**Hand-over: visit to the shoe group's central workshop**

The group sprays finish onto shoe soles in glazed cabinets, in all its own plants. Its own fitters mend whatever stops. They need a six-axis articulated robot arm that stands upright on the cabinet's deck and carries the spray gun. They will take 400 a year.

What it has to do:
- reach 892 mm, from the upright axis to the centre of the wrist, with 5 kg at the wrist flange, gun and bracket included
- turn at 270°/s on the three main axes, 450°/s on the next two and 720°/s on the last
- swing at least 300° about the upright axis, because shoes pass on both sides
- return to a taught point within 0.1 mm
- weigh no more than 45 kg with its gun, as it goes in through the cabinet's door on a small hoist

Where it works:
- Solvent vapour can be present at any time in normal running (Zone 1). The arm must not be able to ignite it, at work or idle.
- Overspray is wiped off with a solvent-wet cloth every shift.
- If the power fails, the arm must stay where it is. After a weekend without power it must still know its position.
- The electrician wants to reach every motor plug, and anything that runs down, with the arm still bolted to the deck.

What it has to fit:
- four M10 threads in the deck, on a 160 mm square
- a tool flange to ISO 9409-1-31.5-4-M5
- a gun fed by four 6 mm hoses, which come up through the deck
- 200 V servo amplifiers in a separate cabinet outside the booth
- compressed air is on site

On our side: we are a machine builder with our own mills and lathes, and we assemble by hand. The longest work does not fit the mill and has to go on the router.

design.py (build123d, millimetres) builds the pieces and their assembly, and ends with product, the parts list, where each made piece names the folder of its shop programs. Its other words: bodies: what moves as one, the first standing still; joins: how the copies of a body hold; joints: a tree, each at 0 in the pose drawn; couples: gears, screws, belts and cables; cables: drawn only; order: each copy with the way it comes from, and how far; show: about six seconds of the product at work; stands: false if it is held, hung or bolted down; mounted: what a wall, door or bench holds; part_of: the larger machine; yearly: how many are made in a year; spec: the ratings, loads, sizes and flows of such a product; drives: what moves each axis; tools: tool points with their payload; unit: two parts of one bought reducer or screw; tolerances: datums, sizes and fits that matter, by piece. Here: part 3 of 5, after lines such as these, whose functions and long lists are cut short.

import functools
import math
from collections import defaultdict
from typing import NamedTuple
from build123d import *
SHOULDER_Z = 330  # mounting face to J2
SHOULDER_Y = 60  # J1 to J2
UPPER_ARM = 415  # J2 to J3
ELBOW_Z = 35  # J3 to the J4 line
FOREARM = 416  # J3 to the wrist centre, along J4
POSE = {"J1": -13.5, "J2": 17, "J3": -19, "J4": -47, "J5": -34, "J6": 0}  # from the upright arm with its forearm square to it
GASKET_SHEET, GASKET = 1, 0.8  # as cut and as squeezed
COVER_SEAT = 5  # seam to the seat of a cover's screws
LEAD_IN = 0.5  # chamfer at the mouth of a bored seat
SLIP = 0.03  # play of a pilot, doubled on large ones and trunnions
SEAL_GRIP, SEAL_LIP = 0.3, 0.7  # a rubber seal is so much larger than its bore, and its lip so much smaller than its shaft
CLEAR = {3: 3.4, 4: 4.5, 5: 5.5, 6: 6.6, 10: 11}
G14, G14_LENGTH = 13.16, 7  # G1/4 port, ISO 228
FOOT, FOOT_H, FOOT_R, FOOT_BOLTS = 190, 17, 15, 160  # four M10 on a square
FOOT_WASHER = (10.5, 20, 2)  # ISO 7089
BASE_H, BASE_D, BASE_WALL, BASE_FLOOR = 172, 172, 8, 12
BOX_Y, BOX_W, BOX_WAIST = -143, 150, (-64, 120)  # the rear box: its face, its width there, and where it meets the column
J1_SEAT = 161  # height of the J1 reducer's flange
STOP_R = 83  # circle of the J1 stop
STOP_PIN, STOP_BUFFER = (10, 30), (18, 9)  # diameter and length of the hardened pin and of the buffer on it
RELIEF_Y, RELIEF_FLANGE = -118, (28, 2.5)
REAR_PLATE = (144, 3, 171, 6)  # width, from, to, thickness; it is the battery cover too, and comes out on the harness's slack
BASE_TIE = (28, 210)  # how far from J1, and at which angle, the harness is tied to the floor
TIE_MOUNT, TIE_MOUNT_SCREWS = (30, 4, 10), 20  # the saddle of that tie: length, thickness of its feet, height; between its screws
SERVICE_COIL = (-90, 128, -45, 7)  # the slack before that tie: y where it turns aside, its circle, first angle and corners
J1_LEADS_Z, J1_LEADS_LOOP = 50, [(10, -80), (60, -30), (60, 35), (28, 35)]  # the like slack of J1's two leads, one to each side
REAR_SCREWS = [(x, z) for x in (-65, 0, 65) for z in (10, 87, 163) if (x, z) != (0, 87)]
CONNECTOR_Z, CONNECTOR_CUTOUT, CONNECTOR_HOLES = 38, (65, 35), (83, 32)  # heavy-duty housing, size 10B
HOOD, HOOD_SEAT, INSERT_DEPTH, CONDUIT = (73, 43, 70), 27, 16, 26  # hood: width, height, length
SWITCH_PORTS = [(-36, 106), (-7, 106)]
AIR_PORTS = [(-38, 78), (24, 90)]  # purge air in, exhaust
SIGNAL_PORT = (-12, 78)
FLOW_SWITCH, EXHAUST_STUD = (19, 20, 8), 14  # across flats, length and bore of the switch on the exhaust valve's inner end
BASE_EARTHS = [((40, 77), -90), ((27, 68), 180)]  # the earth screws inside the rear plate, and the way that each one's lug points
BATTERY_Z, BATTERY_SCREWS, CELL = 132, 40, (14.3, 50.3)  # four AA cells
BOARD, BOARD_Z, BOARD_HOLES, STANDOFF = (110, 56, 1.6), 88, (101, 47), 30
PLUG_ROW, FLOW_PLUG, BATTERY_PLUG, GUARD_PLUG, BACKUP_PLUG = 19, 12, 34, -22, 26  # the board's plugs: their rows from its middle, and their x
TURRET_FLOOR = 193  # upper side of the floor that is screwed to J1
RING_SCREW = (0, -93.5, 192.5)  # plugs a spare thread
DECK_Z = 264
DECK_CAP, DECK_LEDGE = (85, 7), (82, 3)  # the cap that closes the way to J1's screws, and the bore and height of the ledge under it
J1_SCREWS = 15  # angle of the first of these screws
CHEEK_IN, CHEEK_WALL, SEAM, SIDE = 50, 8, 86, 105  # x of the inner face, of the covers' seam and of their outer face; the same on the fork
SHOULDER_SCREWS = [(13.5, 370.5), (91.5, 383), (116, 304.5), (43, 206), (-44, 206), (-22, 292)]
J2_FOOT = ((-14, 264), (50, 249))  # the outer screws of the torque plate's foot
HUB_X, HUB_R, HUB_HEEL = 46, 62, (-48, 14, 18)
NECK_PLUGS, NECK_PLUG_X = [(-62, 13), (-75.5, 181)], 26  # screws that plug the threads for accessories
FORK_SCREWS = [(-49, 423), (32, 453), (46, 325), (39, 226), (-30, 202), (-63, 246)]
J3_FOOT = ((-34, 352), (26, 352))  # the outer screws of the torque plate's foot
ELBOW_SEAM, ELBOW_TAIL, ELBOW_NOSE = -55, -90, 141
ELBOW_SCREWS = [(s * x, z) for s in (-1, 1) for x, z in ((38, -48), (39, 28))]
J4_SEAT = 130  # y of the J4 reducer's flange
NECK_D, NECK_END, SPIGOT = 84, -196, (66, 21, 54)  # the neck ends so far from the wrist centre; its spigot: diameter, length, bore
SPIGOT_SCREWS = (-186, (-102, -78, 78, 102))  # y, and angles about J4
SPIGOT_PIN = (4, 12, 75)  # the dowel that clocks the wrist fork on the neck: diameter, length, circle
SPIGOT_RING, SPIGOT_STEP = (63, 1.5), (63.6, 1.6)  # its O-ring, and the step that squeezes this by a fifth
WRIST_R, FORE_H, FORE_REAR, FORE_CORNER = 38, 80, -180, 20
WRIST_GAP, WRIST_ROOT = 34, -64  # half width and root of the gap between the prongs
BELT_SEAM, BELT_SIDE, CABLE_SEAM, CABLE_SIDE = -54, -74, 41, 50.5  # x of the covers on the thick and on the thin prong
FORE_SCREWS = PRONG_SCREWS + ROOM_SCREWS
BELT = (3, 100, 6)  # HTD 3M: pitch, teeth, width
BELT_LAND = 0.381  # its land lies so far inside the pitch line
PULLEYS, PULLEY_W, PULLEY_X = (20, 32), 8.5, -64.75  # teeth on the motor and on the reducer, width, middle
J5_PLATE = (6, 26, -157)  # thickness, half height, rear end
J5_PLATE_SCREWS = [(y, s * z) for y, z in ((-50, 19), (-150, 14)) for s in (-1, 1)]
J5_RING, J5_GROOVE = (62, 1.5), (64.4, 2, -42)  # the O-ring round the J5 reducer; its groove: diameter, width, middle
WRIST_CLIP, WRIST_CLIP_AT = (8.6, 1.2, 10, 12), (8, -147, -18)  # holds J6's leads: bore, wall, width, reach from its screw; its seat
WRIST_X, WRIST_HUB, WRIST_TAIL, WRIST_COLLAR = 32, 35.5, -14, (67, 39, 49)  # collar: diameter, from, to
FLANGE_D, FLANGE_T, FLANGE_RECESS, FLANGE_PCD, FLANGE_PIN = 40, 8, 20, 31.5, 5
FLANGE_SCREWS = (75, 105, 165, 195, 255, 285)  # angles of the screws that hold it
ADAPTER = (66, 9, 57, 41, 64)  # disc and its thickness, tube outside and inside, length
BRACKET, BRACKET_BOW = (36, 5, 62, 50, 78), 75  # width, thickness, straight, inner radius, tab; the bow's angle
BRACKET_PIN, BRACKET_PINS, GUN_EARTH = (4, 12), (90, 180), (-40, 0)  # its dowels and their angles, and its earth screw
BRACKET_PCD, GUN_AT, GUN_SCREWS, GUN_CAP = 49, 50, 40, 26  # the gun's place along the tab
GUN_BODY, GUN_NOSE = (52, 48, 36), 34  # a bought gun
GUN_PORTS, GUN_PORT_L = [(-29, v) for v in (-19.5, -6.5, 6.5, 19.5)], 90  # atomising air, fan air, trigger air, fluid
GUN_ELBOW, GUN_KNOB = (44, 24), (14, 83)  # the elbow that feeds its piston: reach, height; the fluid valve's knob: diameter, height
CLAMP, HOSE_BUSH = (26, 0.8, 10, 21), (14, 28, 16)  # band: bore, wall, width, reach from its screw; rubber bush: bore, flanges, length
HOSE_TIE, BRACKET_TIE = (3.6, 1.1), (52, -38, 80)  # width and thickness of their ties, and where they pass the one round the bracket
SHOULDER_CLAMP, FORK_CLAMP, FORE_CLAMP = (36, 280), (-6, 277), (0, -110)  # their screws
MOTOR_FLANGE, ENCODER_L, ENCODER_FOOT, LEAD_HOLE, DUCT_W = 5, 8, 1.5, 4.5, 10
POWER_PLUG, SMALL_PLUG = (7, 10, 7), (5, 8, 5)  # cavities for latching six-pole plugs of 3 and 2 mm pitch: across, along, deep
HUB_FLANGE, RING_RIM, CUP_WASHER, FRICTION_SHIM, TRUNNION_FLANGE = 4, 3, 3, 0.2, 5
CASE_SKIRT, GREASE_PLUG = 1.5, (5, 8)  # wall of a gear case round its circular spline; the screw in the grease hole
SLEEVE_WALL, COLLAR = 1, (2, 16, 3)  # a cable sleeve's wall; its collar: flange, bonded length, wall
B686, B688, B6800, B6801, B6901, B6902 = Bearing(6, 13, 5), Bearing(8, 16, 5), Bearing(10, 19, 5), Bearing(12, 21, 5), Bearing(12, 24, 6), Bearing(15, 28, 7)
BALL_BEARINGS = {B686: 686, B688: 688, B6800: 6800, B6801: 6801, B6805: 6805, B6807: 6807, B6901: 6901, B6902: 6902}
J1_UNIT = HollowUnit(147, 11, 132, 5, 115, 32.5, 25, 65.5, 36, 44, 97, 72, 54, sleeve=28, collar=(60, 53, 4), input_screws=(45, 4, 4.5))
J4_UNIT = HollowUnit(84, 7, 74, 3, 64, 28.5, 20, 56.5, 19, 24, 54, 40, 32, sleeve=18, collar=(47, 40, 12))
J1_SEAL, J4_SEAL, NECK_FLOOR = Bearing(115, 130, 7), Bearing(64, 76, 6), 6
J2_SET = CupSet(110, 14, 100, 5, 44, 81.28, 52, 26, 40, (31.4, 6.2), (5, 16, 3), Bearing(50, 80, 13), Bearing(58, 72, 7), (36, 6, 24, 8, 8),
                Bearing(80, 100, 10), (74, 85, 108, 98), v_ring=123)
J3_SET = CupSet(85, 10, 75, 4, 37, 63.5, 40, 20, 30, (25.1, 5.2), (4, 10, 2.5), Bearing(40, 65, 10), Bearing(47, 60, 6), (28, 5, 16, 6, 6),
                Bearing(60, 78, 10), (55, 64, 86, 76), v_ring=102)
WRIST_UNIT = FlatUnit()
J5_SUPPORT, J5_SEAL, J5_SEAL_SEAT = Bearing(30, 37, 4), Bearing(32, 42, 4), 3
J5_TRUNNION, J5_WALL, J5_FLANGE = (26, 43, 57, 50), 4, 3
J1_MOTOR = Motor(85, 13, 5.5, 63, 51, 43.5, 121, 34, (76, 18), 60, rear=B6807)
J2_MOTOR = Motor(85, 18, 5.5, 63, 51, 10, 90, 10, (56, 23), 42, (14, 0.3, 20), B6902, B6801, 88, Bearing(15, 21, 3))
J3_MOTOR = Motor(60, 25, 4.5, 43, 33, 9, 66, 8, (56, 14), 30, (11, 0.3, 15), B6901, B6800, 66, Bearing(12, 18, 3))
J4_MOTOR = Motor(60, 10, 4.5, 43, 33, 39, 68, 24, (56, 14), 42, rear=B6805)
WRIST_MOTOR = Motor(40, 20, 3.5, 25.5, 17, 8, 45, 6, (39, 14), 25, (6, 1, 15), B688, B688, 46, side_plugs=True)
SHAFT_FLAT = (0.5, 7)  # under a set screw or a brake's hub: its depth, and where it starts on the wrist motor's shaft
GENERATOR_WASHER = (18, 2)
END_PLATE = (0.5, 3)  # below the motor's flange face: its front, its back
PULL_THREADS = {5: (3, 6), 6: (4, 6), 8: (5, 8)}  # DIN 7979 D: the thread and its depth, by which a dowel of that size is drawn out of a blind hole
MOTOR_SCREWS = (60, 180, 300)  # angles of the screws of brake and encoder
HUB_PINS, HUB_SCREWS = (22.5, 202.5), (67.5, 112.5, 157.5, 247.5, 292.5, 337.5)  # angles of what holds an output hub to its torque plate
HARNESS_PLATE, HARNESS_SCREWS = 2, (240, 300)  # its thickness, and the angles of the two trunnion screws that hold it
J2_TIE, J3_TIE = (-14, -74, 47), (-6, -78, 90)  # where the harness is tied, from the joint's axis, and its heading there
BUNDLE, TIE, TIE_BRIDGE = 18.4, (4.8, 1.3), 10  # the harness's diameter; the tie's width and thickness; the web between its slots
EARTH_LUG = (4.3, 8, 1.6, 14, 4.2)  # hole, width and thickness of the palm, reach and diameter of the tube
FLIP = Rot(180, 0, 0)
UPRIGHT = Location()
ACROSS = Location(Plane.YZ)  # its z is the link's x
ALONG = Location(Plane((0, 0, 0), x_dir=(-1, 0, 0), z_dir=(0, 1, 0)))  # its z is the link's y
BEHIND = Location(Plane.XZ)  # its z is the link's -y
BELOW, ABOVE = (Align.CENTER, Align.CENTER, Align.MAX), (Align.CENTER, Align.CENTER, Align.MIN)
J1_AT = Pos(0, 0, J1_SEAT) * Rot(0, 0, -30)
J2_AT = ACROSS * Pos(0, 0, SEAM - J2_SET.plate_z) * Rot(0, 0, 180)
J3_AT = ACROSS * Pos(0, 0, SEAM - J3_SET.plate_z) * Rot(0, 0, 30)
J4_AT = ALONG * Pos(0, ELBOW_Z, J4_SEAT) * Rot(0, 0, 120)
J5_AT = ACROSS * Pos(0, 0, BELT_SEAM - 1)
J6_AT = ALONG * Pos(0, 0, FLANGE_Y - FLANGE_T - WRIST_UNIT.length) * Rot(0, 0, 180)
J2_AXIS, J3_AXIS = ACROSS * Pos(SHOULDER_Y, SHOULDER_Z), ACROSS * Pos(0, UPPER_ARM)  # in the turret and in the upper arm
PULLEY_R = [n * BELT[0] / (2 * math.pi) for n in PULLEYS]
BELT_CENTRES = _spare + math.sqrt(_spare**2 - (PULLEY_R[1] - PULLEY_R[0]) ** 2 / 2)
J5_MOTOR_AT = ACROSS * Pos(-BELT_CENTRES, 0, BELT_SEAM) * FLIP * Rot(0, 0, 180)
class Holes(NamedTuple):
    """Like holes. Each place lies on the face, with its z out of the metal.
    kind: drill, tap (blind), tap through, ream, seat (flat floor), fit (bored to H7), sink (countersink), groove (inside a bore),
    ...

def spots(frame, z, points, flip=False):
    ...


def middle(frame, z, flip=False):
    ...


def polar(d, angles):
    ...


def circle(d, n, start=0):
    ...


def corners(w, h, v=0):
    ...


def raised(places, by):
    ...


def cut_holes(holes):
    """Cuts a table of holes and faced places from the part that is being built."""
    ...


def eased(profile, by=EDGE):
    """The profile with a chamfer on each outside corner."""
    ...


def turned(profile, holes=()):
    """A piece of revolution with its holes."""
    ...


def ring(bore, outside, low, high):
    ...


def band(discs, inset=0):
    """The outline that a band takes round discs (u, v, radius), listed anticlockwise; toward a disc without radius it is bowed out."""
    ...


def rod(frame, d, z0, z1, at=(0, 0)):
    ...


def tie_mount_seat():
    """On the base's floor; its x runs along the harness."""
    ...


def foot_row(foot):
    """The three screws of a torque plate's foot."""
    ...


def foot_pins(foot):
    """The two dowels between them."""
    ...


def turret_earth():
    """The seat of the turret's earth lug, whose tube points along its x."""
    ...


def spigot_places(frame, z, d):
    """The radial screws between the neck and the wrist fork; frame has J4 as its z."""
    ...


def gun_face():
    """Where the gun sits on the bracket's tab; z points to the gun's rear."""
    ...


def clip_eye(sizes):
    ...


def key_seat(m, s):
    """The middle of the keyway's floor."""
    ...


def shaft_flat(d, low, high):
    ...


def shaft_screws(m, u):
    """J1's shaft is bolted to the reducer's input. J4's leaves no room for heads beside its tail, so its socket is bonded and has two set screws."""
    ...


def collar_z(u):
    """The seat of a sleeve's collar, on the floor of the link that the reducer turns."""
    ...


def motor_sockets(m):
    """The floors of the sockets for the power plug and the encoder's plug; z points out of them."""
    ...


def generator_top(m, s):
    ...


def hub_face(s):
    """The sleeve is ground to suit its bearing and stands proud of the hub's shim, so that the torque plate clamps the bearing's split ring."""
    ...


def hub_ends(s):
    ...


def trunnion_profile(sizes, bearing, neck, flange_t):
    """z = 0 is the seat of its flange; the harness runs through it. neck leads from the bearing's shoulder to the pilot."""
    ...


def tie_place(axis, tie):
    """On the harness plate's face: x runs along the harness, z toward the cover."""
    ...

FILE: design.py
def j5_trunnion_profile():
    shoulder, track = WRIST_X - J5_SEAL_SEAT - WRIST_GAP - J5_WALL, J5_SEAL.d / 2
    neck = [(track - LEAD_IN, shoulder), (track, shoulder + 0.7), (track, -J5_WALL), (J5_TRUNNION[1] / 2 - SLIP, -J5_WALL)]
    return trunnion_profile(J5_TRUNNION, J5_SUPPORT, neck, J5_FLANGE)


def j5_trunnion_holes():
    return [Holes("drill", CLEAR[3], J5_FLANGE, spots(UPRIGHT, J5_FLANGE, circle(J5_TRUNNION[3], 3)))]


def make_j5_trunnion():
    return turned(j5_trunnion_profile(), j5_trunnion_holes())


# ------------------------------------------------------------------ wrist reducers and the J5 belt
def make_flat_unit_housing():
    u = WRIST_UNIT
    room = u.out_d / 2 + 0.2
    return turned(eased([(room, 0), (u.od / 2 - 0.01, 0), (u.od / 2 - 0.01, u.ring), (u.boss / 2, u.ring), (u.boss / 2, u.length - 3), (room, u.length - 3)]),
                  [Holes("drill", CLEAR[u.screw], u.ring, spots(UPRIGHT, u.ring, circle(u.pcd, u.n, 22.5)))])


def flat_unit_threads():
    return Holes("seat", 3, 6.5, spots(UPRIGHT, WRIST_UNIT.length, circle(WRIST_UNIT.out_pcd, WRIST_UNIT.out_n, 15)))


def make_flat_unit_output():
    u, b = WRIST_UNIT, B686
    return turned(eased([(0, u.inside + b.b + 0.5), (b.od / 2 - 1.25, u.inside + b.b + 0.5), (b.od / 2 - 1.25, u.inside + b.b), (b.od / 2, u.inside + b.b), (b.od / 2, u.inside),
                         (u.out_d / 2 - 0.8, u.inside), (u.out_d / 2 - 0.8, 1), (u.out_d / 2, 1),  # the flexspline
                         (u.out_d / 2, u.length), (u.pilot / 2, u.length), (u.pilot / 2, u.length - 3), (0, u.length - 3)]), [flat_unit_threads()])


def set_screw_hole(z, outside):
    return Holes("seat", 3, outside / 2 - 2, [Pos(outside / 2, 0, z) * Rot(0, 90, 0)])


def make_flat_unit_generator():
    u, (bore, low, _) = WRIST_UNIT, WRIST_MOTOR.nose
    return turned([(bore / 2, low), (u.out_d / 2 - 1, low), (u.out_d / 2 - 1, 7), (u.hub / 2, 7), (u.hub / 2, u.inside - 1), (bore / 2 + 1, u.inside - 1),
                   (bore / 2 + 1, u.inside), (bore / 2, u.inside)], [set_screw_hole(u.set_screw, u.hub)])


def input_shaft_profile():
    """In the J5 reducer's coordinates: the belt drives it, and it carries the wave generator between two bearings."""
    r, low, top = B686.d / 2 - 0.005, PULLEY_X - PULLEY_W / 2 - J5_AT.position.X, WRIST_UNIT.inside + B686.b
    return eased([(0, low), (r, low), (r, 0), (r + 1, 0), (r + 1, WRIST_MOTOR.nose[1]), (r, WRIST_MOTOR.nose[1]), (r, top), (0, top)], 0.2)


def input_shaft_flats():
    return [shaft_flat(B686.d, z - 3, z + 3) for z in (WRIST_UNIT.set_screw, PULLEY_X - J5_AT.position.X)]


def make_j5_input_shaft():
    return turned(input_shaft_profile(), input_shaft_flats())


def make_pulley(teeth):
    r, face = teeth * BELT[0] / (2 * math.pi) - BELT_LAND, BELT[2] + 0.5
    with BuildPart() as pulley:
        with BuildSketch():
            Circle(r)
            with PolarLocations(r, teeth):
                SlotCenterToCenter(0.6, 2.1, mode=Mode.SUBTRACT)
        extrude(amount=face / 2, both=True)
        for side in (-1, 1):  # flanges
            add(rod(UPRIGHT, 2 * r + 4, side * face / 2, side * PULLEY_W / 2))
        Hole(B686.d / 2)
        cut_holes([set_screw_hole(0, 2 * r)])
    return pulley.part


def belt_point(s, h=0):
    """The point that lies s along the belt, clockwise from the top of the motor's pulley, and h outside its pitch line."""
    r1, r2 = PULLEY_R
    a = math.asin((r1 - r2) / BELT_CENTRES)
    run, wrap = BELT_CENTRES * math.cos(a), r2 * (math.pi - 2 * a)
    if s < run:
        return (r1 + h) * math.sin(a) + s * math.cos(a) - BELT_CENTRES, (r1 + h) * math.cos(a) - s * math.sin(a)
    if s < run + wrap:
        t = math.pi / 2 - a - (s - run) / r2
        return (r2 + h) * math.cos(t), (r2 + h) * math.sin(t)
    s -= run + wrap
    if s < run:
        return (r2 + h) * math.sin(a) - s * math.cos(a), -(r2 + h) * math.cos(a) - s * math.sin(a)
    t = a - math.pi / 2 - (s - run) / r1
    return (r1 + h) * math.cos(t) - BELT_CENTRES, (r1 + h) * math.sin(t)


def make_belt():
    pitch, teeth, width = BELT
    tooth = [(-1.05, 0), (-0.85, 0.6), (-0.4, 1.1), (0.4, 1.1), (0.85, 0.6), (1.05, 0)]
    inside = [belt_point((k + 0.5) * pitch + u, -BELT_LAND - depth) for k in range(teeth) for u, depth in tooth]
    with BuildPart() as belt:
        extrude(Face(band([(-BELT_CENTRES, 0, PULLEY_R[0] + 0.8), (0, 0, PULLEY_R[1] + 0.8)])), width / 2, both=True)
        extrude(Face(Wire.make_polygon(inside)), width / 2, both=True, mode=Mode.SUBTRACT)
    return belt.part


# ================================================================== bearings, seals and fasteners
def make_ball_ring(b, inner):
    split = b.d + 0.35 * (b.od - b.d)
    return turned(eased(ring(b.d, split - 0.2, 0, b.b) if inner else ring(split + 0.2, b.od, 0, b.b), 0.2))


def make_roller_ring(b, inner):
    r, h, c = (b.d + b.od) / 4 - 0.35, 0.115 * (b.od - b.d), b.b / 2
    track, back = (r - 0.25, b.d / 2) if inner else (r + 0.25, b.od / 2)
    return turned(eased([(back, 0), (track, 0), (track, c - h), (track + h, c), (track, c + h), (track, b.b), (back, b.b)]))


def make_lip_seal(b):
    """Drawn as moulded, with its back on z = 0."""
    r, h = (b.d - SEAL_LIP) / 2, (b.od + SEAL_GRIP - b.d + SEAL_LIP) / 2
    section = [(0.22, 0), (0.93, 0), (1, 0.1), (1, 1), (0.75, 1), (0.75, 0.3), (0.4, 0.3), (0.45, 0.9), (0.25, 0.95), (0, 0.72), (0.2, 0.3)]
    return turned([(r + a * h, z * b.b) for a, z in section])

def make_v_ring(bore, outside, height):
    """Drawn unstretched: its body on z = 0 grips the shaft, and its lip presses on the face above."""
    r = bore / 2 - min(0.011 * bore, 0.9)
    h, section = outside / 2 - r, [(0, 0), (1, 0), (1, 0.5), (0.45, 0.55), (1, 0.8), (1, 1.15), (0.85, 1.15), (0, 0.7)]
    return turned([(r + a * h, z * height) for a, z in section])


def make_o_ring(bore, cord=1):
    with BuildPart() as o_ring:
        Torus((bore + cord) / 2, cord / 2)
    return o_ring.part


def make_cable_bush():
    """Snaps into the J5 trunnion, round whose edge J6's leads bend."""
    r, low = J5_TRUNNION[0] / 2 - 0.05, WRIST_X - J5_SEAL_SEAT - J5_SUPPORT.b - WRIST_GAP - J5_WALL - 0.1
    return turned([(r - 0.95, low - 1.5), (r - 0.15, low - 1.5), (r + 0.4, low), (r, low), (r, J5_FLANGE - 2), (r + 2, J5_FLANGE), (r, J5_FLANGE), (r - 0.95, J5_FLANGE - 1)])


def make_deck_cap():
    r, t = (DECK_CAP[0] + SEAL_GRIP) / 2, DECK_CAP[1]
    return turned(eased([(0, 0), (r, 0), (r, -t), (r - 2.5, -t), (r - 2.5, -2), (0, -2)], LEAD_IN))


def make_key(s):
    width, length, _ = s.key
    with BuildPart() as key:
        with BuildSketch():
            SlotOverall(length, width)  # DIN 6885 A
        extrude(amount=width)
    return key.part


def pull_thread(d, length):
    return [Holes("seat", *PULL_THREADS[d], middle(UPRIGHT, length))] if d in PULL_THREADS else []


def make_dowel(d, length):
    return turned(eased([(0, 0), (d / 2, 0), (d / 2, length), (0, length)], d / 10), pull_thread(d, length))


@functools.cache
def make_screw(standard, d, length):
    head, key = {3: (5.5, 2.5), 4: (7, 3), 5: (8.5, 4), 6: (10, 5), 10: (16, 8)}[d]
    shank = [(0, -length), (0.38 * d, -length), (d / 2, 0.12 * d - length)]
    top, key, rest = {"ISO4762": (d, key, [(d / 2, 0), (head / 2, 0), (head / 2, 0.9 * d), (head / 2 - 0.1 * d, d)]),
                      "ISO7380": (0.55 * d, key - 0.5, [(d / 2, 0), (0.95 * d, 0), (0.95 * d, 0.08 * d), (0.75 * d, 0.35 * d), (0.39 * d, 0.55 * d)]),
                      "ISO10642": (0, key - 0.5, [(d / 2, -0.62 * d), (1.12 * d, 0)]),
                      "ISO4026": (0, d / 2, [(d / 2, 0)])}[standard]
    with BuildPart() as screw:
        add(turned([*shank, *rest, (0, top)]))
        with BuildSketch(Plane.XY.offset(top)):
            RegularPolygon(key / 2, 6, major_radius=False)
        extrude(amount=-0.45 * d, mode=Mode.SUBTRACT)
    return screw.part


def make_foot_screw():
    return make_screw("ISO4762", 10, FOOT_H + FOOT_WASHER[2])


def make_washer(bore, outside, t):
    return turned(ring(bore, outside, 0, t))


# ================================================================== connector plate and gun
def make_fitting(across_flats, hexagon, body, length, bore, inner_bore=None, stud=G14_LENGTH):
    """A G1/4 fitting, ISO 228; z = 0 is its seat. An inner bore of 0 is a sealed insert."""
    inner = [(bore / 2, -stud)] if inner_bore is None else [(bore / 2, hexagon), (inner_bore / 2, hexagon), (inner_bore / 2, -stud)]
    with BuildPart() as fitting:
        add(turned(eased([*inner, (G14 / 2, -stud), (G14 / 2, 0), (body / 2, 0), (body / 2, length - 5), (body / 2 - 1.5, length - 5),
                          (body / 2 - 1.5, length - 2), (body / 2 - 0.5, length - 2), (body / 2 - 0.5, length), (bore / 2, length)])))
        with BuildSketch():
            RegularPolygon(across_flats / 2, 6, major_radius=False)
            Circle(body / 2 - 1, mode=Mode.SUBTRACT)
        extrude(amount=hexagon)
    return fitting.part


def make_relief_valve():
    with BuildPart() as valve:
        add(make_fitting(19, 8, 10, 22, 5))
        add(turned(eased(ring(G14, RELIEF_FLANGE[0], 0, RELIEF_FLANGE[1]))))
    return valve.part


def flow_switch_thread():
    return Holes("seat", G14, EXHAUST_STUD - REAR_PLATE[3] + 2, [FLIP])


def make_flow_switch():
    """Its mouth lies on z = 0; all the air that leaves the arm passes it."""
    across_flats, length, bore = FLOW_SWITCH
    with BuildPart() as switch:
        with BuildSketch():
            RegularPolygon(across_flats / 2, 6, major_radius=False)
            Circle(bore / 2, mode=Mode.SUBTRACT)
        extrude(amount=length)
        cut_holes([flow_switch_thread()])
    return switch.part


def make_connector_housing():
    (width, height, _), frame = HOOD, HOOD_SEAT
    with BuildPart() as housing:
        with BuildSketch():  # flange
            RectangleRounded(CONNECTOR_HOLES[0] + 10, height, 4)
            with Locations(*corners(*CONNECTOR_HOLES)):
                Circle(CLEAR[4] / 2, mode=Mode.SUBTRACT)
        extrude(amount=4)
        with BuildSketch():
            RectangleRounded(width, height, 5)
        extrude(amount=frame)
        with BuildSketch():  # contact insert
            RectangleRounded(CONNECTOR_CUTOUT[0] - 1, CONNECTOR_CUTOUT[1] - 1, 3)
        extrude(amount=-INSERT_DEPTH)
        for side in (-1, 1):  # locking levers
            with Locations((side * (width / 2 + 2), 0, frame - 6)):
                Box(5, 18, 8)
                with Locations((side * 4, 0, 0)):
                    Cylinder(3.5, 18, rotation=(90, 0, 0))
    return housing.part


def make_connector_hood():
    width, height, length = HOOD
    with BuildPart() as hood:
        with BuildSketch(Plane.XY.offset(HOOD_SEAT)):
            RectangleRounded(width, height, 5)
        extrude(amount=length)
        fillet(hood.faces().sort_by(Axis.Z)[-1].edges(), 3)
        with BuildSketch(Plane.XY.offset(HOOD_SEAT + length)):  # conduit gland, M32
            RegularPolygon(20, 6)
        extrude(amount=8)
        top = HOOD_SEAT + length + 8
        add(turned(eased([(0, top), (16, top), (16, top + 8), (19, top + 8), (19, top + 24), (15, top + 30), (CONDUIT / 2, top + 30), (CONDUIT / 2, top + 24), (0, top + 24)], 1)))
    return hood.part


def cell_places():
    return [Pos(u, v, 1.55 + CELL[0] / 2) * Rot(0, 90 if v > 0 else -90, 0) * Pos(0, 0, -CELL[1] / 2) for u, v in corners(CELL[1] + 3, CELL[0] + 0.7)]


def make_battery_holder():
    d, length = CELL
    with BuildPart() as holder:
        Box(2 * length + 9, 2 * d + 3.7, 1.5 + d / 2 + 3, align=ABOVE)  # its walls snap over the cells
        with Locations(*cell_places()):
            Cylinder(d / 2 + 0.05, length, align=ABOVE, mode=Mode.SUBTRACT)
        with Locations((0, 0, 1.5)):
            with GridLocations(length + 3, 0, 2, 1):
                Box(length, d, d, align=ABOVE, mode=Mode.SUBTRACT)
        with GridLocations(2 * BATTERY_SCREWS, 0, 2, 1):
            Hole(CLEAR[3] / 2)
    return holder.part


def make_cell():
    d, length = CELL
    return turned([(0, 0), (d / 2, 0), (d / 2, length - 1), (2.5, length - 1), (2.5, length), (0, length)])


def make_standoff():
    with BuildPart() as standoff:
        with BuildSketch():
            RegularPolygon(5.5 / 2, 6, major_radius=False)
        extrude(amount=STANDOFF)
        Cylinder(1.5, 6, align=BELOW)
        cut_holes([Holes("seat", 3, 6, middle(UPRIGHT, STANDOFF))])
    return standoff.part


def make_junction_board():
    width, height, t = BOARD
    with BuildPart() as board:
        with BuildSketch():
            Rectangle(width, height)
            with Locations(*corners(*BOARD_HOLES)):
                Circle(1.6, mode=Mode.SUBTRACT)
        extrude(amount=t)
    return board.part


def gun_threads():
    return Holes("seat", 5, 10, spots(UPRIGHT, 0, circle(GUN_SCREWS, 2), True))


def make_spray_gun():
    """z = 0 is the face that lies on the bracket; it sprays toward -z."""
    (width, height, block), cap, top = GUN_BODY, GUN_CAP / 2, GUN_BODY[2] + GUN_PORT_L
    (reach, level), (x, y) = GUN_ELBOW, GUN_PORTS[-1]
    with BuildPart() as gun:
        Box(width, height, block, align=ABOVE)
        chamfer(gun.edges().filter_by(Axis.Z), 3)
        add(turned(eased([(0, -GUN_NOSE), (3, -GUN_NOSE), (8, 7 - GUN_NOSE), (8, 10 - GUN_NOSE), (cap, 12 - GUN_NOSE), (cap, 0), (0, 0)], 1)))  # air cap
        add(turned(eased([(0, block), (17, block), (17, block + 44), (9, block + 44), (9, block + 52), (12, block + 52), (12, block + 70), (0, block + 70)], 1)))  # piston, needle knob
        for at in GUN_PORTS:  # push-in fittings
            add(turned([(0, block - 12), (6, block - 12), (6, block + 8), (4, block + 8), (4, top - 16), (5.5, top - 16), (5.5, top), (3, top), (3, top - 10), (0, top - 10)]).moved(Pos(*at)))
        add([rod(ACROSS, 9, 0, reach + 4.5, (0, level)), rod(UPRIGHT, 8, level, level + 12, (reach, 0))])  # elbow
        add([rod(UPRIGHT, 9, block + 70, top - 5.5), rod(ACROSS, 8, 0, 12, (0, top - 10))])  # the piston's inlet
        add([rod(ALONG, d, y + start, y + 14, (-x, GUN_KNOB[1])) for d, start in ((6, 0), (GUN_KNOB[0], 8))])  # fluid valve
        cut_holes([gun_threads()])
    return gun.part


# ================================================================== where each copy stands, and in which order it goes in
TURRET = Rot(0, 0, POSE["J1"])
UPPER = TURRET * Pos(0, SHOULDER_Y, SHOULDER_Z) * Rot(-POSE["J2"], 0, 0)
ELBOW = UPPER * Pos(0, 0, UPPER_ARM) * Rot(POSE["J3"], 0, 0)
FORE = ELBOW * Pos(0, FOREARM, ELBOW_Z) * Rot(0, POSE["J4"], 0)
WRIST = FORE * Rot(POSE["J5"], 0, 0)
TOOL = WRIST * J6_AT * Pos(0, 0, WRIST_UNIT.length + FLANGE_T) * Rot(0, 0, POSE["J6"])
GUN = TOOL * Pos(0, 0, ADAPTER[4]) * gun_face()
REAR = BEHIND * Pos(0, 0, GASKET - BOX_Y)  # the rear plate's inner face
BASE_LUGS = [REAR * Pos(at) * Rot(0, 0, angle) * FLIP for at, angle in BASE_EARTHS]
GUN_LUG = Pos(*GUN_EARTH, ADAPTER[4] + BRACKET[1]) * Rot(0, 0, 90)  # in the tool
LINKS = {"base": UPRIGHT, "turret": TURRET, "upper arm": UPPER, "elbow": ELBOW, "forearm": FORE, "wrist": WRIST, "tool": TOOL}
X, Y, Z = Vector(1, 0, 0), Vector(0, 1, 0), Vector(0, 0, 1)
CLIP_SEAT = Location(Plane(WRIST_CLIP_AT, Z, Y))  # in the forearm
SCREW_NAMES = {"ISO4762": "Cap screw", "ISO7380": "Button screw", "ISO10642": "Countersunk screw", "ISO4026": "Set screw"}
PLACES, BODIES, JOINS, SCREWS = defaultdict(list), defaultdict(list), [], {}


def point(frame, at=(0, 0, 0)):
    return [round(v, 3) for v in (frame * Pos(at)).position]


def way(frame, along=Z):
    return [round(v, 6) for v in (frame * Pos(along)).position - frame.position]


def put(piece, body, *places):
    """Sets copies of a piece on a body and gives their names."""
    names = [f"{piece}-{len(PLACES[piece]) + k + 1}" for k in range(len(places))]
    PLACES[piece] += places
    BODIES[body] += names
    return names


def step(names, frame, along, travel):
    return {"put": names, "from": way(frame, along), "travel": travel}


def fit(piece, body, place, along, travel, join=None):
    """One copy, brought in from a direction of its own place; join is (copy, kind)."""
    names = put(piece, body, place)
    if join:
        JOINS.append([names[0], *join])
    return step(names, place, along, travel)


def last(piece):
    return f"{piece}-{len(PLACES[piece])}"


def first(piece, body, place):
    return {"put": put(piece, body, place)}


def screws(body, d, length, places, standard="ISO4762", travel=None):
    """Steps that drive like screws; those that point the same way go in together."""
    piece, sets = f"{SCREW_NAMES[standard]} M{d}x{length}", defaultdict(list)
    SCREWS[piece] = (standard, d, length)
    for name, place in zip(put(piece, body, *places), places):
        sets[tuple(round(v, 4) for v in way(place))].append((name, place))
    return [step([name for name, _ in like], like[0][1], Z, travel or length + 60) for like in sets.values()]


def group(name, steps, frame, along, travel):
    """What is built on the bench and then goes in as one."""
    return [{"group": name, "steps": steps}, step([f"@{name}"], frame, along, travel)]


def bearing(name, at, outer, inner, along, travel):
    """Both rings of a bearing; outer and inner are (body, the copy that the ring is bonded in or pressed on, if it isn't shut in by shoulders)."""
    rings = put(f"{name} outer ring", outer[0], at) + put(f"{name} inner ring", inner[0], at)
    JOINS.extend([ring_name, seat, join] for ring_name, (_, seat), join in zip(rings, (outer, inner), ("glue", "press")) if seat)
    return step(rings, at, along, travel)


def next_copy(piece):
    return f"{piece}-{len(PLACES[piece]) + 1}"


def stator_steps(tag, at, body):
    can = first(f"{tag} motor housing", body, at)
    stator = put(f"{tag} stator", body, at) + put(f"{tag} windings", body, at)
    JOINS.append([stator[0], can["put"][0], "glue"])
    return [can, step(stator, at, Z, 90)]


def tail_steps(tag, m, at, spin, body, rotor):
    """Brake and encoder on a motor's tail; retaining compound takes the play out of their hubs."""
    steps, shaft = [], last(f"{tag} motor shaft")
    for unit in ("brake", "encoder"):
        names = put(f"{tag} {unit}", body, at) + put(f"{tag} {unit} disc", rotor, at * spin)
        JOINS.append([names[1], shaft, "glue"])
        steps.append(step(names, at, -Z, 40))
    seats = spots(at, m.brake_z - ENCODER_FOOT, polar(m.brake[0] - 7, MOTOR_SCREWS), True)
    return steps + screws(body, 3, 5 * math.ceil((m.brake[1] + ENCODER_FOOT + 4) / 5), seats)


def motor_steps(joint, tag, m, at, body, phase=0):
    """A motor with a solid shaft on two ball bearings."""
    rotor, spin = f"{joint} rotor", Rot(0, 0, phase)
    steps = stator_steps(tag, at, body)
    can, shaft = last(f"{tag} motor housing"), next_copy(f"{tag} motor shaft")
    running = [first(f"{tag} motor shaft", rotor, at * spin), fit(f"{tag} rotor", rotor, at * spin, Z, 60, (shaft, "glue")),
               bearing(f"Bearing {BALL_BEARINGS[m.front]}", at * Pos(0, 0, m.front_z), (body, None), (rotor, shaft), Z, 40),
               bearing(f"Bearing {BALL_BEARINGS[m.rear]}", at * Pos(0, 0, 1 - m.length), (body, can), (rotor, shaft), -Z, 40)]
    steps += [*group(f"{joint} rotor set", running, at, Z, 80), fit(f"{tag} motor end plate", body, at, Z, 40, (can, "press"))]
    if m.seal:
        steps.append(fit(f"{tag} motor seal", body, at * Pos(0, 0, -END_PLATE[0] - m.seal.b), Z, 30, (last(f"{tag} motor end plate"), "press")))
    return steps + tail_steps(tag, m, at, spin, body, rotor)


def hollow_drive(joint, m, u, at, body, output, phase=0):
    """J1 and J4: motor and closed reducer as one cartridge, screwed into its link. The tail bearing is bonded where the shaft has put it."""
    rotor, shaft, heads = f"{joint} rotor", next_copy(f"{joint} motor shaft"), [at * p for p in shaft_screws(m, u)]
    unit = put(f"{joint} reducer housing", body, at) + put(f"{joint} reducer output", output, at * Rot(0, 0, POSE[joint] + phase)) + put(f"{joint} reducer input", rotor, at)
    steps = [{"put": unit}, fit(f"{joint} motor shaft", rotor, at, -Z, 20, None if u.input_screws else (unit[-1], "glue")),
             fit(f"{joint} rotor", rotor, at, -Z, 70, (shaft, "glue")),
             *(screws(rotor, u.input_screws[1], 22, heads) if u.input_screws else screws(rotor, 3, 4, heads, "ISO4026")),
             bearing(f"Bearing {BALL_BEARINGS[m.rear]}", at * Pos(0, 0, 1 - m.length), (body, next_copy(f"{joint} motor housing")), (rotor, shaft), -Z, 45),
             *group(f"{joint} stator set", stator_steps(joint, at, body), at, -Z, 110), *tail_steps(joint, m, at, UPRIGHT, body, rotor)]
    return group(f"{joint} drive", steps, at, Z, 130) + screws(body, u.screw, 5 * u.screw + 5, spots(at, u.flange, circle(u.pcd, u.n)))


def sleeve_steps(joint, u, at, body, screw_l):
    """A cable sleeve is bonded into its collar on a mandrel; it comes out again with the collar's screws."""
    seat = at * Pos(0, 0, collar_z(u))
    steps = [first(f"{joint} sleeve collar", body, seat), fit(f"{joint} cable sleeve", body, at, -Z, 25, (last(f"{joint} sleeve collar"), "glue"))]
    return group(f"{joint} sleeve", steps, at, Z, 350) + screws(body, 3, screw_l, spots(seat, COLLAR[0], circle(*u.collar[1:])), travel=250)


def cup_drive(joint, m, s, at, axis, foot, tie, parent, child):
    """J2 and J3: trunnion from the left, then motor and reducer as one cartridge from the right, and the torque plate."""
    rotor, link, side = f"{joint} rotor", LINKS[child], LINKS[parent]
    (pcd, thread, _, t, dowel), top = s.out, generator_top(m, s)
    seat = side * axis * Pos(0, 0, -CHEEK_IN - CHEEK_WALL) * FLIP
    flange, plain = -CHEEK_IN - CHEEK_WALL - TRUNNION_FLANGE, [a for a in range(0, 360, 60) if a not in HARNESS_SCREWS]
    steps = [step(put(f"{joint} left V-ring", parent, side * axis * Pos(0, 0, -CHEEK_IN)), link, Y, 150),
             fit(f"{joint} trunnion", parent, seat, Z, 60), *screws(parent, 4, 12, spots(side * axis, flange, polar(s.trunnion[3], plain), True)),
             fit(f"{joint} cable bush", parent, seat, Z, 60, (last(f"{joint} trunnion"), "glue")),
             fit(f"{joint} harness plate", parent, side * axis * Pos(0, 0, flange - HARNESS_PLATE), -Z, 40),
             *screws(parent, 4, 14, spots(side * axis, flange - HARNESS_PLATE, polar(s.trunnion[3], HARNESS_SCREWS), True)),
             {"put": put("Cable tie", parent, side * tie_place(axis, tie)), "in_place": "tied"},
             step(put(f"{joint} right V-ring", child, link * ACROSS * Pos(0, 0, HUB_X)), link, Y, 150)]
    JOINS.append([last("Cable tie"), last(f"{joint} harness plate"), "linked"])
    motor = [*motor_steps(joint, joint, m, at, child), fit(f"{joint} O-ring", child, at * Pos(0, 0, -0.4), Z, 30),
             fit(f"{joint} key", rotor, at * key_seat(m, s), Z, 60), fit(f"{joint} wave generator", rotor, at, Z, 30),
             fit("Generator washer", rotor, at * Pos(0, 0, top), Z, 10), *screws(rotor, 4, 10, middle(at, top + GENERATOR_WASHER[1]))]
    washer, held = s.boss_z - s.boss_t - CUP_WASHER, side * axis * Pos(0, 0, SEAM - s.plate_z)  # the output stands with the link before
    gear = [first(f"{joint} gear case", child, at),
            bearing(f"{joint} roller bearing", at * Pos(0, 0, s.bearing_z), (child, None), (parent, next_copy(f"{joint} output hub")), Z, 20),
            fit(f"{joint} output hub", parent, held, -Z, 80), fit(f"{joint} friction shim", parent, held * Pos(0, 0, s.boss_z), -Z, 50),
            fit(f"{joint} flexspline", parent, held, -Z, 50),
            fit(f"{joint} cup washer", parent, held * Pos(0, 0, washer), -Z, 50), *screws(parent, s.screw, 4 * s.screw, spots(held, washer, circle(s.boss_pcd, 8), True)),
            fit(f"{joint} seal sleeve", parent, at, Z, 30), *screws(parent, *GREASE_PLUG, middle(held, hub_ends(s)[1])),
            fit(f"{joint} O-ring", child, at * Pos(0, 0, s.w + 0.4), -Z, 30), fit(f"{joint} circular spline", child, at, -Z, 30)]
    seal = [first(f"{joint} bearing ring", child, at),
            fit(f"{joint} lip seal", child, at * Pos(0, 0, s.plate_z - 1) * FLIP, -Z, 15, (last(f"{joint} bearing ring"), "press"))]
    cartridge = [*gear, *group(f"{joint} motor", motor, at, -Z, 40), *group(f"{joint} seal", seal, at, Z, 30)]
    steps += [*group(f"{joint} cartridge", cartridge, at, Z, 150), *screws(child, s.screw, 10 * s.screw + 25, spots(at, s.case_z + RING_RIM, circle(s.pcd, s.n))),
              fit(f"{joint} hub shim", parent, held * Pos(0, 0, hub_face(s)), Z, 20),
              fit(f"{joint} foot shim", parent, side * ACROSS * Pos(0, 0, SEAM - FRICTION_SHIM), Z, 20),
              fit(f"{joint} torque plate", parent, side * ACROSS * Pos(0, 0, SEAM), Z, 20)]
    pins = put(f"Dowel {dowel}x{t + 12}", parent, *spots(side * ACROSS, SEAM - 12, foot_pins(foot)))
    pins += put(f"Dowel {thread}x{t + 10}", parent, *spots(side * axis, SEAM - 10, polar(pcd, HUB_PINS)))
    JOINS.extend([pin, last(f"{joint} torque plate"), "press"] for pin in pins)
    heads = spots(side * axis, SEAM + t, polar(pcd, HUB_SCREWS)) + spots(side * ACROSS, SEAM + t, foot_row(foot))
    return [*steps, step(pins, side, X, 30), *screws(parent, thread, 4 * thread - 4, heads)]


def cover(piece, gasket, body, frame, seam, top, places, thread):
    link, out = LINKS[body], math.copysign(1, top - seam)
    sheet = link * frame * Pos(0, 0, seam + out * GASKET / 2 - GASKET_SHEET / 2)
    return [fit(gasket, body, sheet, out * Z, 30), step(put(piece, body, link), link * frame, out * Z, 40),
            *screws(body, thread, 2 * thread + 4, spots(link * frame, seam + out * COVER_SEAT, places, out < 0))]


def base_steps():
    (d, length), stop, feet = STOP_PIN, Pos(0, -STOP_R, BASE_H), spots(UPRIGHT, FOOT_H, corners(FOOT_BOLTS, FOOT_BOLTS))
    return [first("Base", "base", UPRIGHT), step(put("Washer M10", "base", *feet), UPRIGHT, Z, 20),
            step(put("Foot screw", "base", *raised(feet, FOOT_WASHER[2])), UPRIGHT, Z, 95),
            fit("Tie mount", "base", tie_mount_seat(), Z, 250),
            *screws("base", 4, 12, spots(tie_mount_seat(), TIE_MOUNT[1], circle(TIE_MOUNT_SCREWS, 2)), travel=250),
            *hollow_drive("J1", J1_MOTOR, J1_UNIT, J1_AT, "base", "turret", J1_SCREWS),
            fit(f"Dowel {d}x{length}", "base", stop * Pos(0, 0, STOP_BUFFER[1] - length), Z, 40, ("Base-1", "press")),
            fit("Stop buffer", "base", stop, Z, 20, (last(f"Dowel {d}x{length}"), "press"))]


def turret_steps():
    u, earth = J1_UNIT, TURRET * turret_earth()
    seal = TURRET * Pos(0, 0, J1_SEAT + u.out_z - 0.6 - J1_SEAL.b)
    steps = [first("Turret", "turret", TURRET), fit("J1 lip seal", "turret", seal, -Z, 20, ("Turret-1", "press"))]
    return [*group("turret", steps, TURRET, Z, 40), *screws("turret", u.screw, 14, spots(TURRET, TURRET_FLOOR, circle(u.out_pcd, u.n, J1_SCREWS)), travel=250),
            *sleeve_steps("J1", u, TURRET * Pos(0, 0, J1_SEAT), "turret", 8), fit("Deck cap", "turret", TURRET * Pos(0, 0, DECK_Z), Z, 160, ("Turret-1", "press")),
            *screws("turret", 4, 5, [TURRET * Pos(RING_SCREW)], "ISO7380", 8),
            fit("Earth lug", "turret", earth, Z, 40), *screws("turret", 4, 6, middle(earth, EARTH_LUG[2]))]


def link_steps(piece, joint, parent, child):
    """A link with its support bearing, lowered between the cheeks of the one before."""
    link = LINKS[child]
    steps = [first(piece, child, link),
             bearing(f"{joint} support bearing", link * ACROSS * Pos(0, 0, -HUB_X), (child, None), (parent, None), -Z, 20)]
    return group(child, steps, link, Z, 200)


def upper_arm_steps():
    plugs = [at for side in (-1, 1) for at in spots(UPPER * ACROSS, side * NECK_PLUG_X, NECK_PLUGS, side < 0)]
    steps = link_steps("Upper arm", "J2", "turret", "upper arm")
    steps[0]["steps"] += screws("upper arm", 4, 8, plugs)
    return steps + cup_drive("J2", J2_MOTOR, J2_SET, UPPER * J2_AT, J2_AXIS, J2_FOOT, J2_TIE, "turret", "upper arm")


def elbow_steps():
    return [*link_steps("Elbow housing", "J3", "upper arm", "elbow"),
            *cup_drive("J3", J3_MOTOR, J3_SET, ELBOW * J3_AT, J3_AXIS, J3_FOOT, J3_TIE, "upper arm", "elbow"),
            *hollow_drive("J4", J4_MOTOR, J4_UNIT, ELBOW * J4_AT, "elbow", "forearm")]


def forearm_steps():
    u, at = J4_UNIT, FORE * ALONG * Pos(0, 0, J4_SEAT - FOREARM)
    ring_at = FORE * ALONG * Pos(0, 0, NECK_END + SPIGOT[1] - SPIGOT_STEP[1] + SPIGOT_RING[1] / 2)
    neck_steps = [first("Forearm neck", "forearm", at), fit("J4 lip seal", "forearm", at * Pos(0, 0, ELBOW_NOSE - J4_SEAT + 1.5), -Z, 20, ("Forearm neck-1", "press"))]
    pin, length, pcd = SPIGOT_PIN
    return [*group("neck", neck_steps, at, Z, 30), *sleeve_steps("J4", u, at, "forearm", 12), fit("Spigot O-ring", "forearm", ring_at, Z, 10),
            fit(f"Dowel {pin}x{length}", "forearm", FORE * ALONG * Pos(pcd / 2, 0, NECK_END - length / 2), Z, 30, ("Forearm neck-1", "press")),
            fit("Wrist fork", "forearm", FORE, Y, 40, ("Forearm neck-1", "press")),
            *screws("forearm", 4, 14, spigot_places(FORE * ALONG, SPIGOT_SCREWS[0], NECK_D), "ISO10642"),
            fit("J5 O-ring", "forearm", FORE * ACROSS * Pos(0, 0, J5_GROOVE[2]), -Z, 20),
            fit("Cable clip", "forearm", FORE * CLIP_SEAT, Y, 45), *screws("forearm", 4, 10, middle(FORE * CLIP_SEAT * ALONG, 2 * WRIST_CLIP[1]))]


def belt_phase(s, centre):
    """The angle at which a pulley's groove takes the belt's tooth that lies next to s."""
    u, v = belt_point((s // BELT[0] + 0.5) * BELT[0])
    return math.degrees(math.atan2(v, u - centre))


def j5_steps():
    u, at, motor, length = WRIST_UNIT, FORE * J5_AT, FORE * J5_MOTOR_AT, BELT[0] * BELT[1]
    plate_at, pulleys = FORE * ACROSS * Pos(0, 0, BELT_SEAM - J5_PLATE[0]), FORE * ACROSS * Pos(0, 0, PULLEY_X)
    fast, slow = belt_phase(length - 10, -BELT_CENTRES), belt_phase(BELT_CENTRES + 20, 0)
    spin, shaft = at * Rot(0, 0, slow), next_copy("J5 input shaft")
    flat = B686.d / 2 - SHAFT_FLAT[0] + 4
    shaft_steps = [first("J5 input shaft", "J5 input", spin), fit("Wrist wave generator", "J5 input", spin, Z, 30),
                   *screws("J5 input", 3, 4, [spin * Pos(flat, 0, u.set_screw) * Rot(0, 90, 0)], "ISO4026"),
                   bearing("Bearing 686", at * Pos(0, 0, u.inside), ("wrist", None), ("J5 input", shaft), Z, 15)]
    steps = [first("J5 plate", "forearm", plate_at), bearing("Bearing 686", at * Pos(0, 0, -B686.b), ("forearm", "J5 plate-1"), ("J5 input", shaft), Z, 15),
             fit("Wrist O-ring", "forearm", at * Pos(0, 0, -0.4), Z, 30), *group("J5 input set", shaft_steps, at, Z, 30),
             step(put("Wrist reducer housing", "forearm", at) + put("Wrist reducer output", "wrist", WRIST * J5_AT), at, Z, 30),
             *screws("forearm", u.screw, 22, spots(at, u.ring, circle(u.pcd, u.n, 22.5))),
             *group("J5 motor", motor_steps("J5", "Wrist", WRIST_MOTOR, motor, "forearm", 180 - fast), motor, -Z, 30)]
    seats = spots(motor, J5_PLATE[0], circle(u.pcd, 4, 45))
    steps += [step(put("Washer M3", "forearm", *seats), motor, Z, 10), *screws("forearm", 3, 10, raised(seats, 0.5))]
    for piece, body, place in (("Motor pulley", "J5 rotor", pulleys * Pos(-BELT_CENTRES, 0) * Rot(0, 0, fast)), ("Reducer pulley", "J5 input", pulleys * Rot(0, 0, slow))):
        steps += [fit(piece, body, place, -Z, 20), *screws(body, 3, 4, [place * Pos(flat, 0, 0) * Rot(0, 90, 0)], "ISO4026", 14)]
    steps.append({"put": put("J5 belt", "forearm", pulleys), "in_place": "wound"})
    seat = FORE * ACROSS * Pos(0, 0, WRIST_GAP + J5_WALL)
    return [fit("Wrist housing", "wrist", WRIST, Y, 100), *group("J5 drive", steps, FORE, -X, 90),
            *screws("forearm", 4, 14, spots(plate_at, 0, J5_PLATE_SCREWS, True)),
            *screws("wrist", 3, 8, spots(WRIST * J5_AT, u.length + 3.5, circle(u.out_pcd, u.out_n, 15)), travel=90),
            bearing("J5 support bearing", WRIST * ACROSS * Pos(0, 0, WRIST_X - J5_SEAL_SEAT - J5_SUPPORT.b), ("wrist", None), ("forearm", None), Z, 30),
            fit("J5 lip seal", "wrist", WRIST * ACROSS * Pos(0, 0, WRIST_X - J5_SEAL_SEAT + J5_SEAL.b) * FLIP, -Z, 30, ("Wrist housing-1", "press")),
            fit("J5 trunnion", "forearm", seat, Z, 30), *screws("forearm", 3, 6, spots(seat, J5_FLANGE, circle(J5_TRUNNION[3], 3))),
            fit("Cable bush", "forearm", seat, Z, 30, ("J5 trunnion-1", "snap"))]


def j6_steps():
    u, at = WRIST_UNIT, WRIST * J6_AT
    motor = [*motor_steps("J6", "Wrist", WRIST_MOTOR, at, "wrist"), fit("Wrist O-ring", "wrist", at * Pos(0, 0, -0.4), Z, 30),
             fit("Wrist wave generator", "J6 rotor", at, Z, 30),
             *screws("J6 rotor", 3, 4, [at * Pos(B686.d / 2 - SHAFT_FLAT[0] + 4, 0, u.set_screw) * Rot(0, 90, 0)], "ISO4026")]
    return [*group("J6 motor", motor, at, Z, 80), step(put("Wrist reducer housing", "wrist", at) + put("Wrist reducer output", "tool", at * Rot(0, 0, POSE["J6"])), at, Z, 30),
            *screws("wrist", u.screw, 30, spots(at, u.ring, circle(u.pcd, u.n, 22.5))),
            fit("Flange shim", "tool", TOOL * Pos(0, 0, -FLANGE_T), Z, 20), fit("Tool flange", "tool", TOOL, Z, 20),
            *screws("tool", 3, 10, spots(TOOL, -3.5, polar(u.out_pcd, FLANGE_SCREWS)))]


def cover_steps():
    steps = []
    for side, name in ((-1, "Left"), (1, "Right")):
        steps += cover(f"{name} shoulder cover", "Shoulder gasket", "turret", ACROSS, side * SEAM, side * SIDE, SHOULDER_SCREWS, 4)
        steps += cover(f"{name} fork cover", "Fork gasket", "upper arm", ACROSS, side * SEAM, side * SIDE, FORK_SCREWS, 4)
    return [*steps, *cover("Elbow cover", "Elbow gasket", "elbow", ALONG, ELBOW_SEAM, ELBOW_TAIL, ELBOW_SCREWS, 4),
            *cover("Belt cover", "Belt cover gasket", "forearm", ACROSS, BELT_SEAM, BELT_SIDE, FORE_SCREWS, 3),
            *cover("Cable cover", "Cable cover gasket", "forearm", ACROSS, CABLE_SEAM, CABLE_SIDE, FORE_SCREWS, 3)]

def rear_steps():
    face, inside = REAR * Pos(0, 0, REAR_PLATE[3]), REAR * FLIP
    connector, holder, board = face * Pos(0, CONNECTOR_Z), inside * Pos(0, -BATTERY_Z), inside * Pos(0, -BOARD_Z, STANDOFF)
    steps = [first("Rear plate", "base", REAR), fit("Connector housing", "base", connector, Z, 40), *screws("base", 4, 10, spots(connector, 4, corners(*CONNECTOR_HOLES)))]
    for piece, ports in (("Pressure switch", SWITCH_PORTS), ("Purge inlet", AIR_PORTS[:1]), ("Exhaust valve", AIR_PORTS[1:]), ("Signal socket", [SIGNAL_PORT])):
        steps.append(step(put(piece, "base", *spots(face, 0, ports)), face, Z, 40))
    steps += [fit("Flow switch", "base", REAR * Pos(AIR_PORTS[1]) * FLIP, Z, 20),
              *[fit("Earth lug", "base", lug, Z, 20) for lug in BASE_LUGS], *screws("base", 4, 8, raised(BASE_LUGS, EARTH_LUG[2]))]
    steps += [fit("Battery holder", "base", holder, Z, 20), *screws("base", 3, 6, spots(holder, 1.5, [(-BATTERY_SCREWS, 0), (BATTERY_SCREWS, 0)]), "ISO7380")]
    cells = put("Cell", "base", *[holder * p for p in cell_places()])
    JOINS.extend([cell, "Battery holder-1", "snap"] for cell in cells)
    steps += [step(cells, holder, Z, 30), step(put("Standoff", "base", *spots(board, -STANDOFF, corners(*BOARD_HOLES))), board, Z, 20),
              fit("Junction board", "base", board, Z, 20), *screws("base", 3, 6, spots(board, BOARD[2], corners(*BOARD_HOLES)))]
    JOINS.append([next_copy("Cable tie"), "Tie mount-1", "linked"])
    return [{"put": put("Cable tie", "base", tie_mount_seat() * Pos(0, 0, TIE_MOUNT[2])), "in_place": "tied"},
            fit("Rear gasket", "base", REAR * Pos(0, 0, -(GASKET + GASKET_SHEET) / 2), Z, 20), *group("rear plate", steps, REAR, Z, 70),
            *screws("base", 4, 14, spots(face, 0, REAR_SCREWS)), fit("Connector hood", "base", connector, Z, 30),
            fit("Relief valve", "base", Pos(0, RELIEF_Y, BASE_H), Z, 12)]


CLAMPS = {"turret": Location(Plane((SIDE, *SHOULDER_CLAMP), -Y, Z)), "upper arm": Location(Plane((SIDE, *FORK_CLAMP), -Y, Z)),
          "forearm": Location(Plane((*FORE_CLAMP, FORE_H / 2), X, -Y))}


def gun_steps():
    _, t, _, _, length = ADAPTER
    bracket, pin = TOOL * Pos(0, 0, length), TOOL * Pos(FLANGE_PCD / 2, 0, t) * FLIP
    gun = [first("Gun bracket", "tool", bracket), fit("Spray gun", "tool", GUN, Z, 50),
           *screws("tool", 5, 12, spots(GUN, -BRACKET[1], circle(GUN_SCREWS, 2), True))]
    pins = put("Dowel {}x{}".format(*BRACKET_PIN), "tool", *spots(bracket, BRACKET[1] - BRACKET_PIN[1], polar(BRACKET_PCD, BRACKET_PINS)))
    JOINS.extend([name, "Gun adapter-1", "press"] for name in pins)
    adapter = [first("Gun adapter", "tool", TOOL), fit("Dowel 5x16", "tool", pin, Z, 20, ("Gun adapter-1", "press")), step(pins, TOOL, Z, 20)]
    steps = [*group("adapter", adapter, TOOL, Z, 20),
             *screws("tool", 5, 16, spots(TOOL, t, circle(FLANGE_PCD, 4, 45))), *group("gun", gun, TOOL, Z, 20),
             *screws("tool", 4, 12, spots(bracket, BRACKET[1], circle(BRACKET_PCD, 4, 45))),
             fit("Earth lug", "tool", TOOL * GUN_LUG, Z, 20), *screws("tool", 4, 6, middle(TOOL * GUN_LUG, EARTH_LUG[2]))]
    for body, at in CLAMPS.items():
        seat = LINKS[body] * at
        clamp = put("Hose clamp", body, seat) + put("Hose bush", body, seat * clip_eye(CLAMP))
        steps += [step(clamp, seat, Y, 20), *screws(body, 4, 8, middle(seat * ALONG, 2 * CLAMP[1]))]
    JOINS.append([next_copy("Bracket tie"), "Gun bracket-1", "tie"])
    return [*steps, {"put": put("Bracket tie", "tool", TOOL * Pos(BRACKET_TIE[0])), "in_place": "tied"}]


# Cap screws are class 12.9. Every screw and fitting goes in with medium-strength thread locker, which also seals the threads that pass a wall,
# and the flanges of the drives and trunnions are bedded in liquid gasket; neither is a listed join
# The robot is lifted by a round sling through the upper arm's fork, with J2 leaning back 13 degrees and the forearm folded down.
ORDER = [*base_steps(), *turret_steps(), *upper_arm_steps(), *elbow_steps(), *forearm_steps(), *j5_steps(), *j6_steps(), *cover_steps(), *rear_steps(), *gun_steps()]


# ================================================================== harness and hoses
def strand(d, finish, through):
    return {"d": d, "finish": finish, "through": [[link, [round(v, 2) for v in p], [round(v, 4) for v in t.normalized()]] for link, p, t in through]}


def waypoints(corners):
    ps = [Vector(point(LINKS[link], at)) for link, *at in corners]
    return [c[0] for c in corners], ps, [(b - a).normalized() for a, b in zip(ps, ps[1:])]


def cable(d, finish, corners, radius=None):
    """A cable in straight runs between its corners (link, x, y, z), each rounded to the radius."""
    links, ps, runs = waypoints(corners)
    through = [(links[0], ps[0], runs[0])]
    for link, p, before, after in zip(links[1:], ps[1:], runs, runs[1:]):
        reach = (radius or 3.2 * d) * math.tan(math.radians(before.get_angle(after)) / 2)
        through += [(link, p, before + after)] if reach < 1 else [(link, p - before * reach, before), (link, p + after * reach, after)]
    return strand(d, finish, [*through, (links[-1], ps[-1], runs[-1])])


def hose(d, finish, corners):
    """A hose that sweeps through its points; it keeps its heading where they lie close."""
    links, ps, runs = waypoints(corners)
    steps = [run / (b - a).length ** 2 for run, a, b in zip(runs, ps, ps[1:])]
    return strand(d, finish, zip(links, ps, [(a + b) * 1e4 for a, b in zip(steps[:1] + steps, steps + steps[-1:])]))


def on(link, *corners):
    return [(link, *at) for at in corners]


def socket_run(link, at, m, which, lead):
    """The last corner before a motor's POWER or ENCODER socket, and the socket's floor."""
    floor = at * motor_sockets(m)[which]
    return on(link, point(floor, (0, 0, lead)), point(floor))


def radial(r, angle, x):
    """A point in a link with a cross axis; the angle runs from +y toward +z."""
    return (x, *polar(2 * r, [angle])[0])


def seen_from(link, corner):
    return point(LINKS[link].inverse() * LINKS[corner[0]], corner[1:])


def laid(corners, slot):
    """The corners of a strand that lies, without twist, in a slot (u, v) of the bundle that runs through these."""
    links, ps, runs = waypoints(corners)
    up = Vector(way(LINKS[links[0]], X)).cross(runs[0]).normalized()
    side, out = runs[0].cross(up) * slot[0] + up * slot[1], []
    for link, p, before, after in zip(links, ps, runs[:1] + runs, runs + runs[-1:]):
        mitre = side - before * (side.dot(after) / (1 + before.dot(after)))
        side = mitre - after * mitre.dot(after)
        out += on(link, point(LINKS[link].inverse(), p + mitre))
    return out


def tied_run(link, axis, tie, before, loop):
    """The bundle through a cable tie, and out to the loop that gives the joint its slack; loop is (along, aside) from the tie."""
    at = tie_place(axis, tie)
    return on(link, point(at, (-before, 0, BUNDLE / 2)), point(at, (12, 0, BUNDLE / 2)), point(at, (*loop, BUNDLE)))


def into_trunnion(loop, beyond):
    """From the end of a loop, level across to where the strand enters the trunnion."""
    link, x, *_ = loop[-1]
    return [*loop, (link, x, *seen_from(link, beyond[0])[1:]), *beyond]


class Lay(NamedTuple):
    """Where a strand lies: its slot in the bundle or its angle round the motor, in each place that it passes."""
    turret: int
    j2: float = None
    fork: int = None
    j3: float = None
    sleeve: int = None
    clip: int = None


def to_sleeve(lay):
    """From the connector in a coil along the base's wall, through the tie on its floor and up into J1's sleeve."""
    (aside, d, start, n), (u, v), z = SERVICE_COIL, SLOTS[lay.turret], BASE_FLOOR + TIE_MOUNT[2] + BUNDLE / 2
    coil = [(*at, z) for at in polar(d, [start + (BASE_TIE[1] - start) * k / (n - 1) for k in range(n)])]
    run = on("base", (0, INSERT_Y, CONNECTOR_Z), (0, aside, CONNECTOR_Z), *coil, (0, 0, z), IN_SLEEVE)
    return laid(run[::-1], (u, -v))[::-1]


def to_shoulder(lay):
    """On up J1's sleeve and across the left cheek."""
    loop = tied_run("turret", J2_AXIS, J2_TIE, 42, (76, -4))
    rise = on("base", IN_SLEEVE) + on("turret", (0, 0, loop[0][3]))
    return to_sleeve(lay) + laid(rise + loop, SLOTS[lay.turret])[1:]


def to_fork(lay):
    """On through the J2 trunnion, up the neck and the left prong."""
    rise = on("upper arm", (-20, -20, 120), (-20, -20, 205), (-74, -6, 280)) + tied_run("upper arm", J3_AXIS, J3_TIE, 12, (38, 34))
    return into_trunnion(to_shoulder(lay), on("upper arm", radial(32, lay.j2, -26), radial(58, lay.j2 / 2 + 60, -26)) + laid(rise, SLOTS[lay.fork]))


def to_elbow(lay):
    """On through the J3 trunnion and past the J3 brake."""
    return into_trunnion(to_fork(lay), on("elbow", radial(19.5, lay.j3, -35.5), radial(50, lay.j3, -21)))


def to_forearm(lay):
    """On in a loop over the J3 motor and through J4's sleeve."""
    bundle = on("elbow", (-10, -56, ELBOW_Z + 33), (0, -2, ELBOW_Z + 13), (0, 26, ELBOW_Z), (0, 60, ELBOW_Z)) + on("forearm", (0, -225, 0))
    return to_elbow(lay) + laid(bundle, circle(7.2, 5, 90)[lay.sleeve])


def to_wrist(lay, beyond):
    """On through the clip, in a double bow that gives J5 its slack, and side by side under the cable cover into the J5 trunnion."""
    eye, (_, _, z) = CLIP_SEAT * clip_eye(WRIST_CLIP), seen_from("forearm", beyond[0])
    bundle = on("forearm", point(eye, (0, 0, -14)), point(eye, (0, 0, 14)), (30, -112, 26))
    return [*to_forearm(lay), *laid(bundle, circle(4.6, 3, 90)[lay.clip]), *on("forearm", (UNDER_COVER, -78, 1.3 * z - 16), (UNDER_COVER, -40, z)), *beyond]


def lug_run(link, lug, lead):
    """The last corner before an earth lug, and the floor of its tube."""
    reach, height = EARTH_LUG[3], EARTH_LUG[4] / 2 + 0.1
    return on(link, point(lug, (reach + lead, 0, height)), point(lug, (reach - 5, 0, height)))


def motor_lead(joint, which):
    """The POWER or the ENCODER cable of a joint, from the connector to its socket."""
    lay = LAYS.get(joint, (None, None))[which]
    if joint == "J1":
        end = socket_run("base", J1_AT, J1_MOTOR, which, 0)[-1]
        loop = [(math.copysign(x, end[1]), y, J1_LEADS_Z) for x, y in [(J1_LEADS_LOOP[0][0], INSERT_Y), *J1_LEADS_LOOP]]
        route = [*on("base", *loop, (*end[1:3], J1_LEADS_Z)), end]
    elif joint == "J2":
        route = into_trunnion(to_shoulder(lay), socket_run("upper arm", J2_AT, J2_MOTOR, which, 10))
    elif joint == "J3":
        route = into_trunnion(to_fork(lay), socket_run("elbow", J3_AT, J3_MOTOR, which, 10))
    elif joint == "J4":
        route = to_elbow(lay) + socket_run("elbow", J4_AT, J4_MOTOR, which, 25)
    elif joint == "J5":
        route = to_forearm(lay) + socket_run("forearm", J5_MOTOR_AT, WRIST_MOTOR, which, 40)
    else:
        route = to_wrist(lay, socket_run("wrist", J6_AT, WRIST_MOTOR, which, UNDER_COVER - WRIST_MOTOR.socket_r + SMALL_PLUG[2]))
    return cable(4.5 if which == POWER and joint in ("J1", "J2", "J3") else 4, ("orange rubber", "blue rubber")[which], route)


def to_board(x, row=1, y=-90):
    """Into a plug in the junction board's upper or lower row."""
    z = BOARD_Z + row * PLUG_ROW
    return (x, y, z), (x, BOX_Y - GASKET + STANDOFF + BOARD[2] + 1, z)
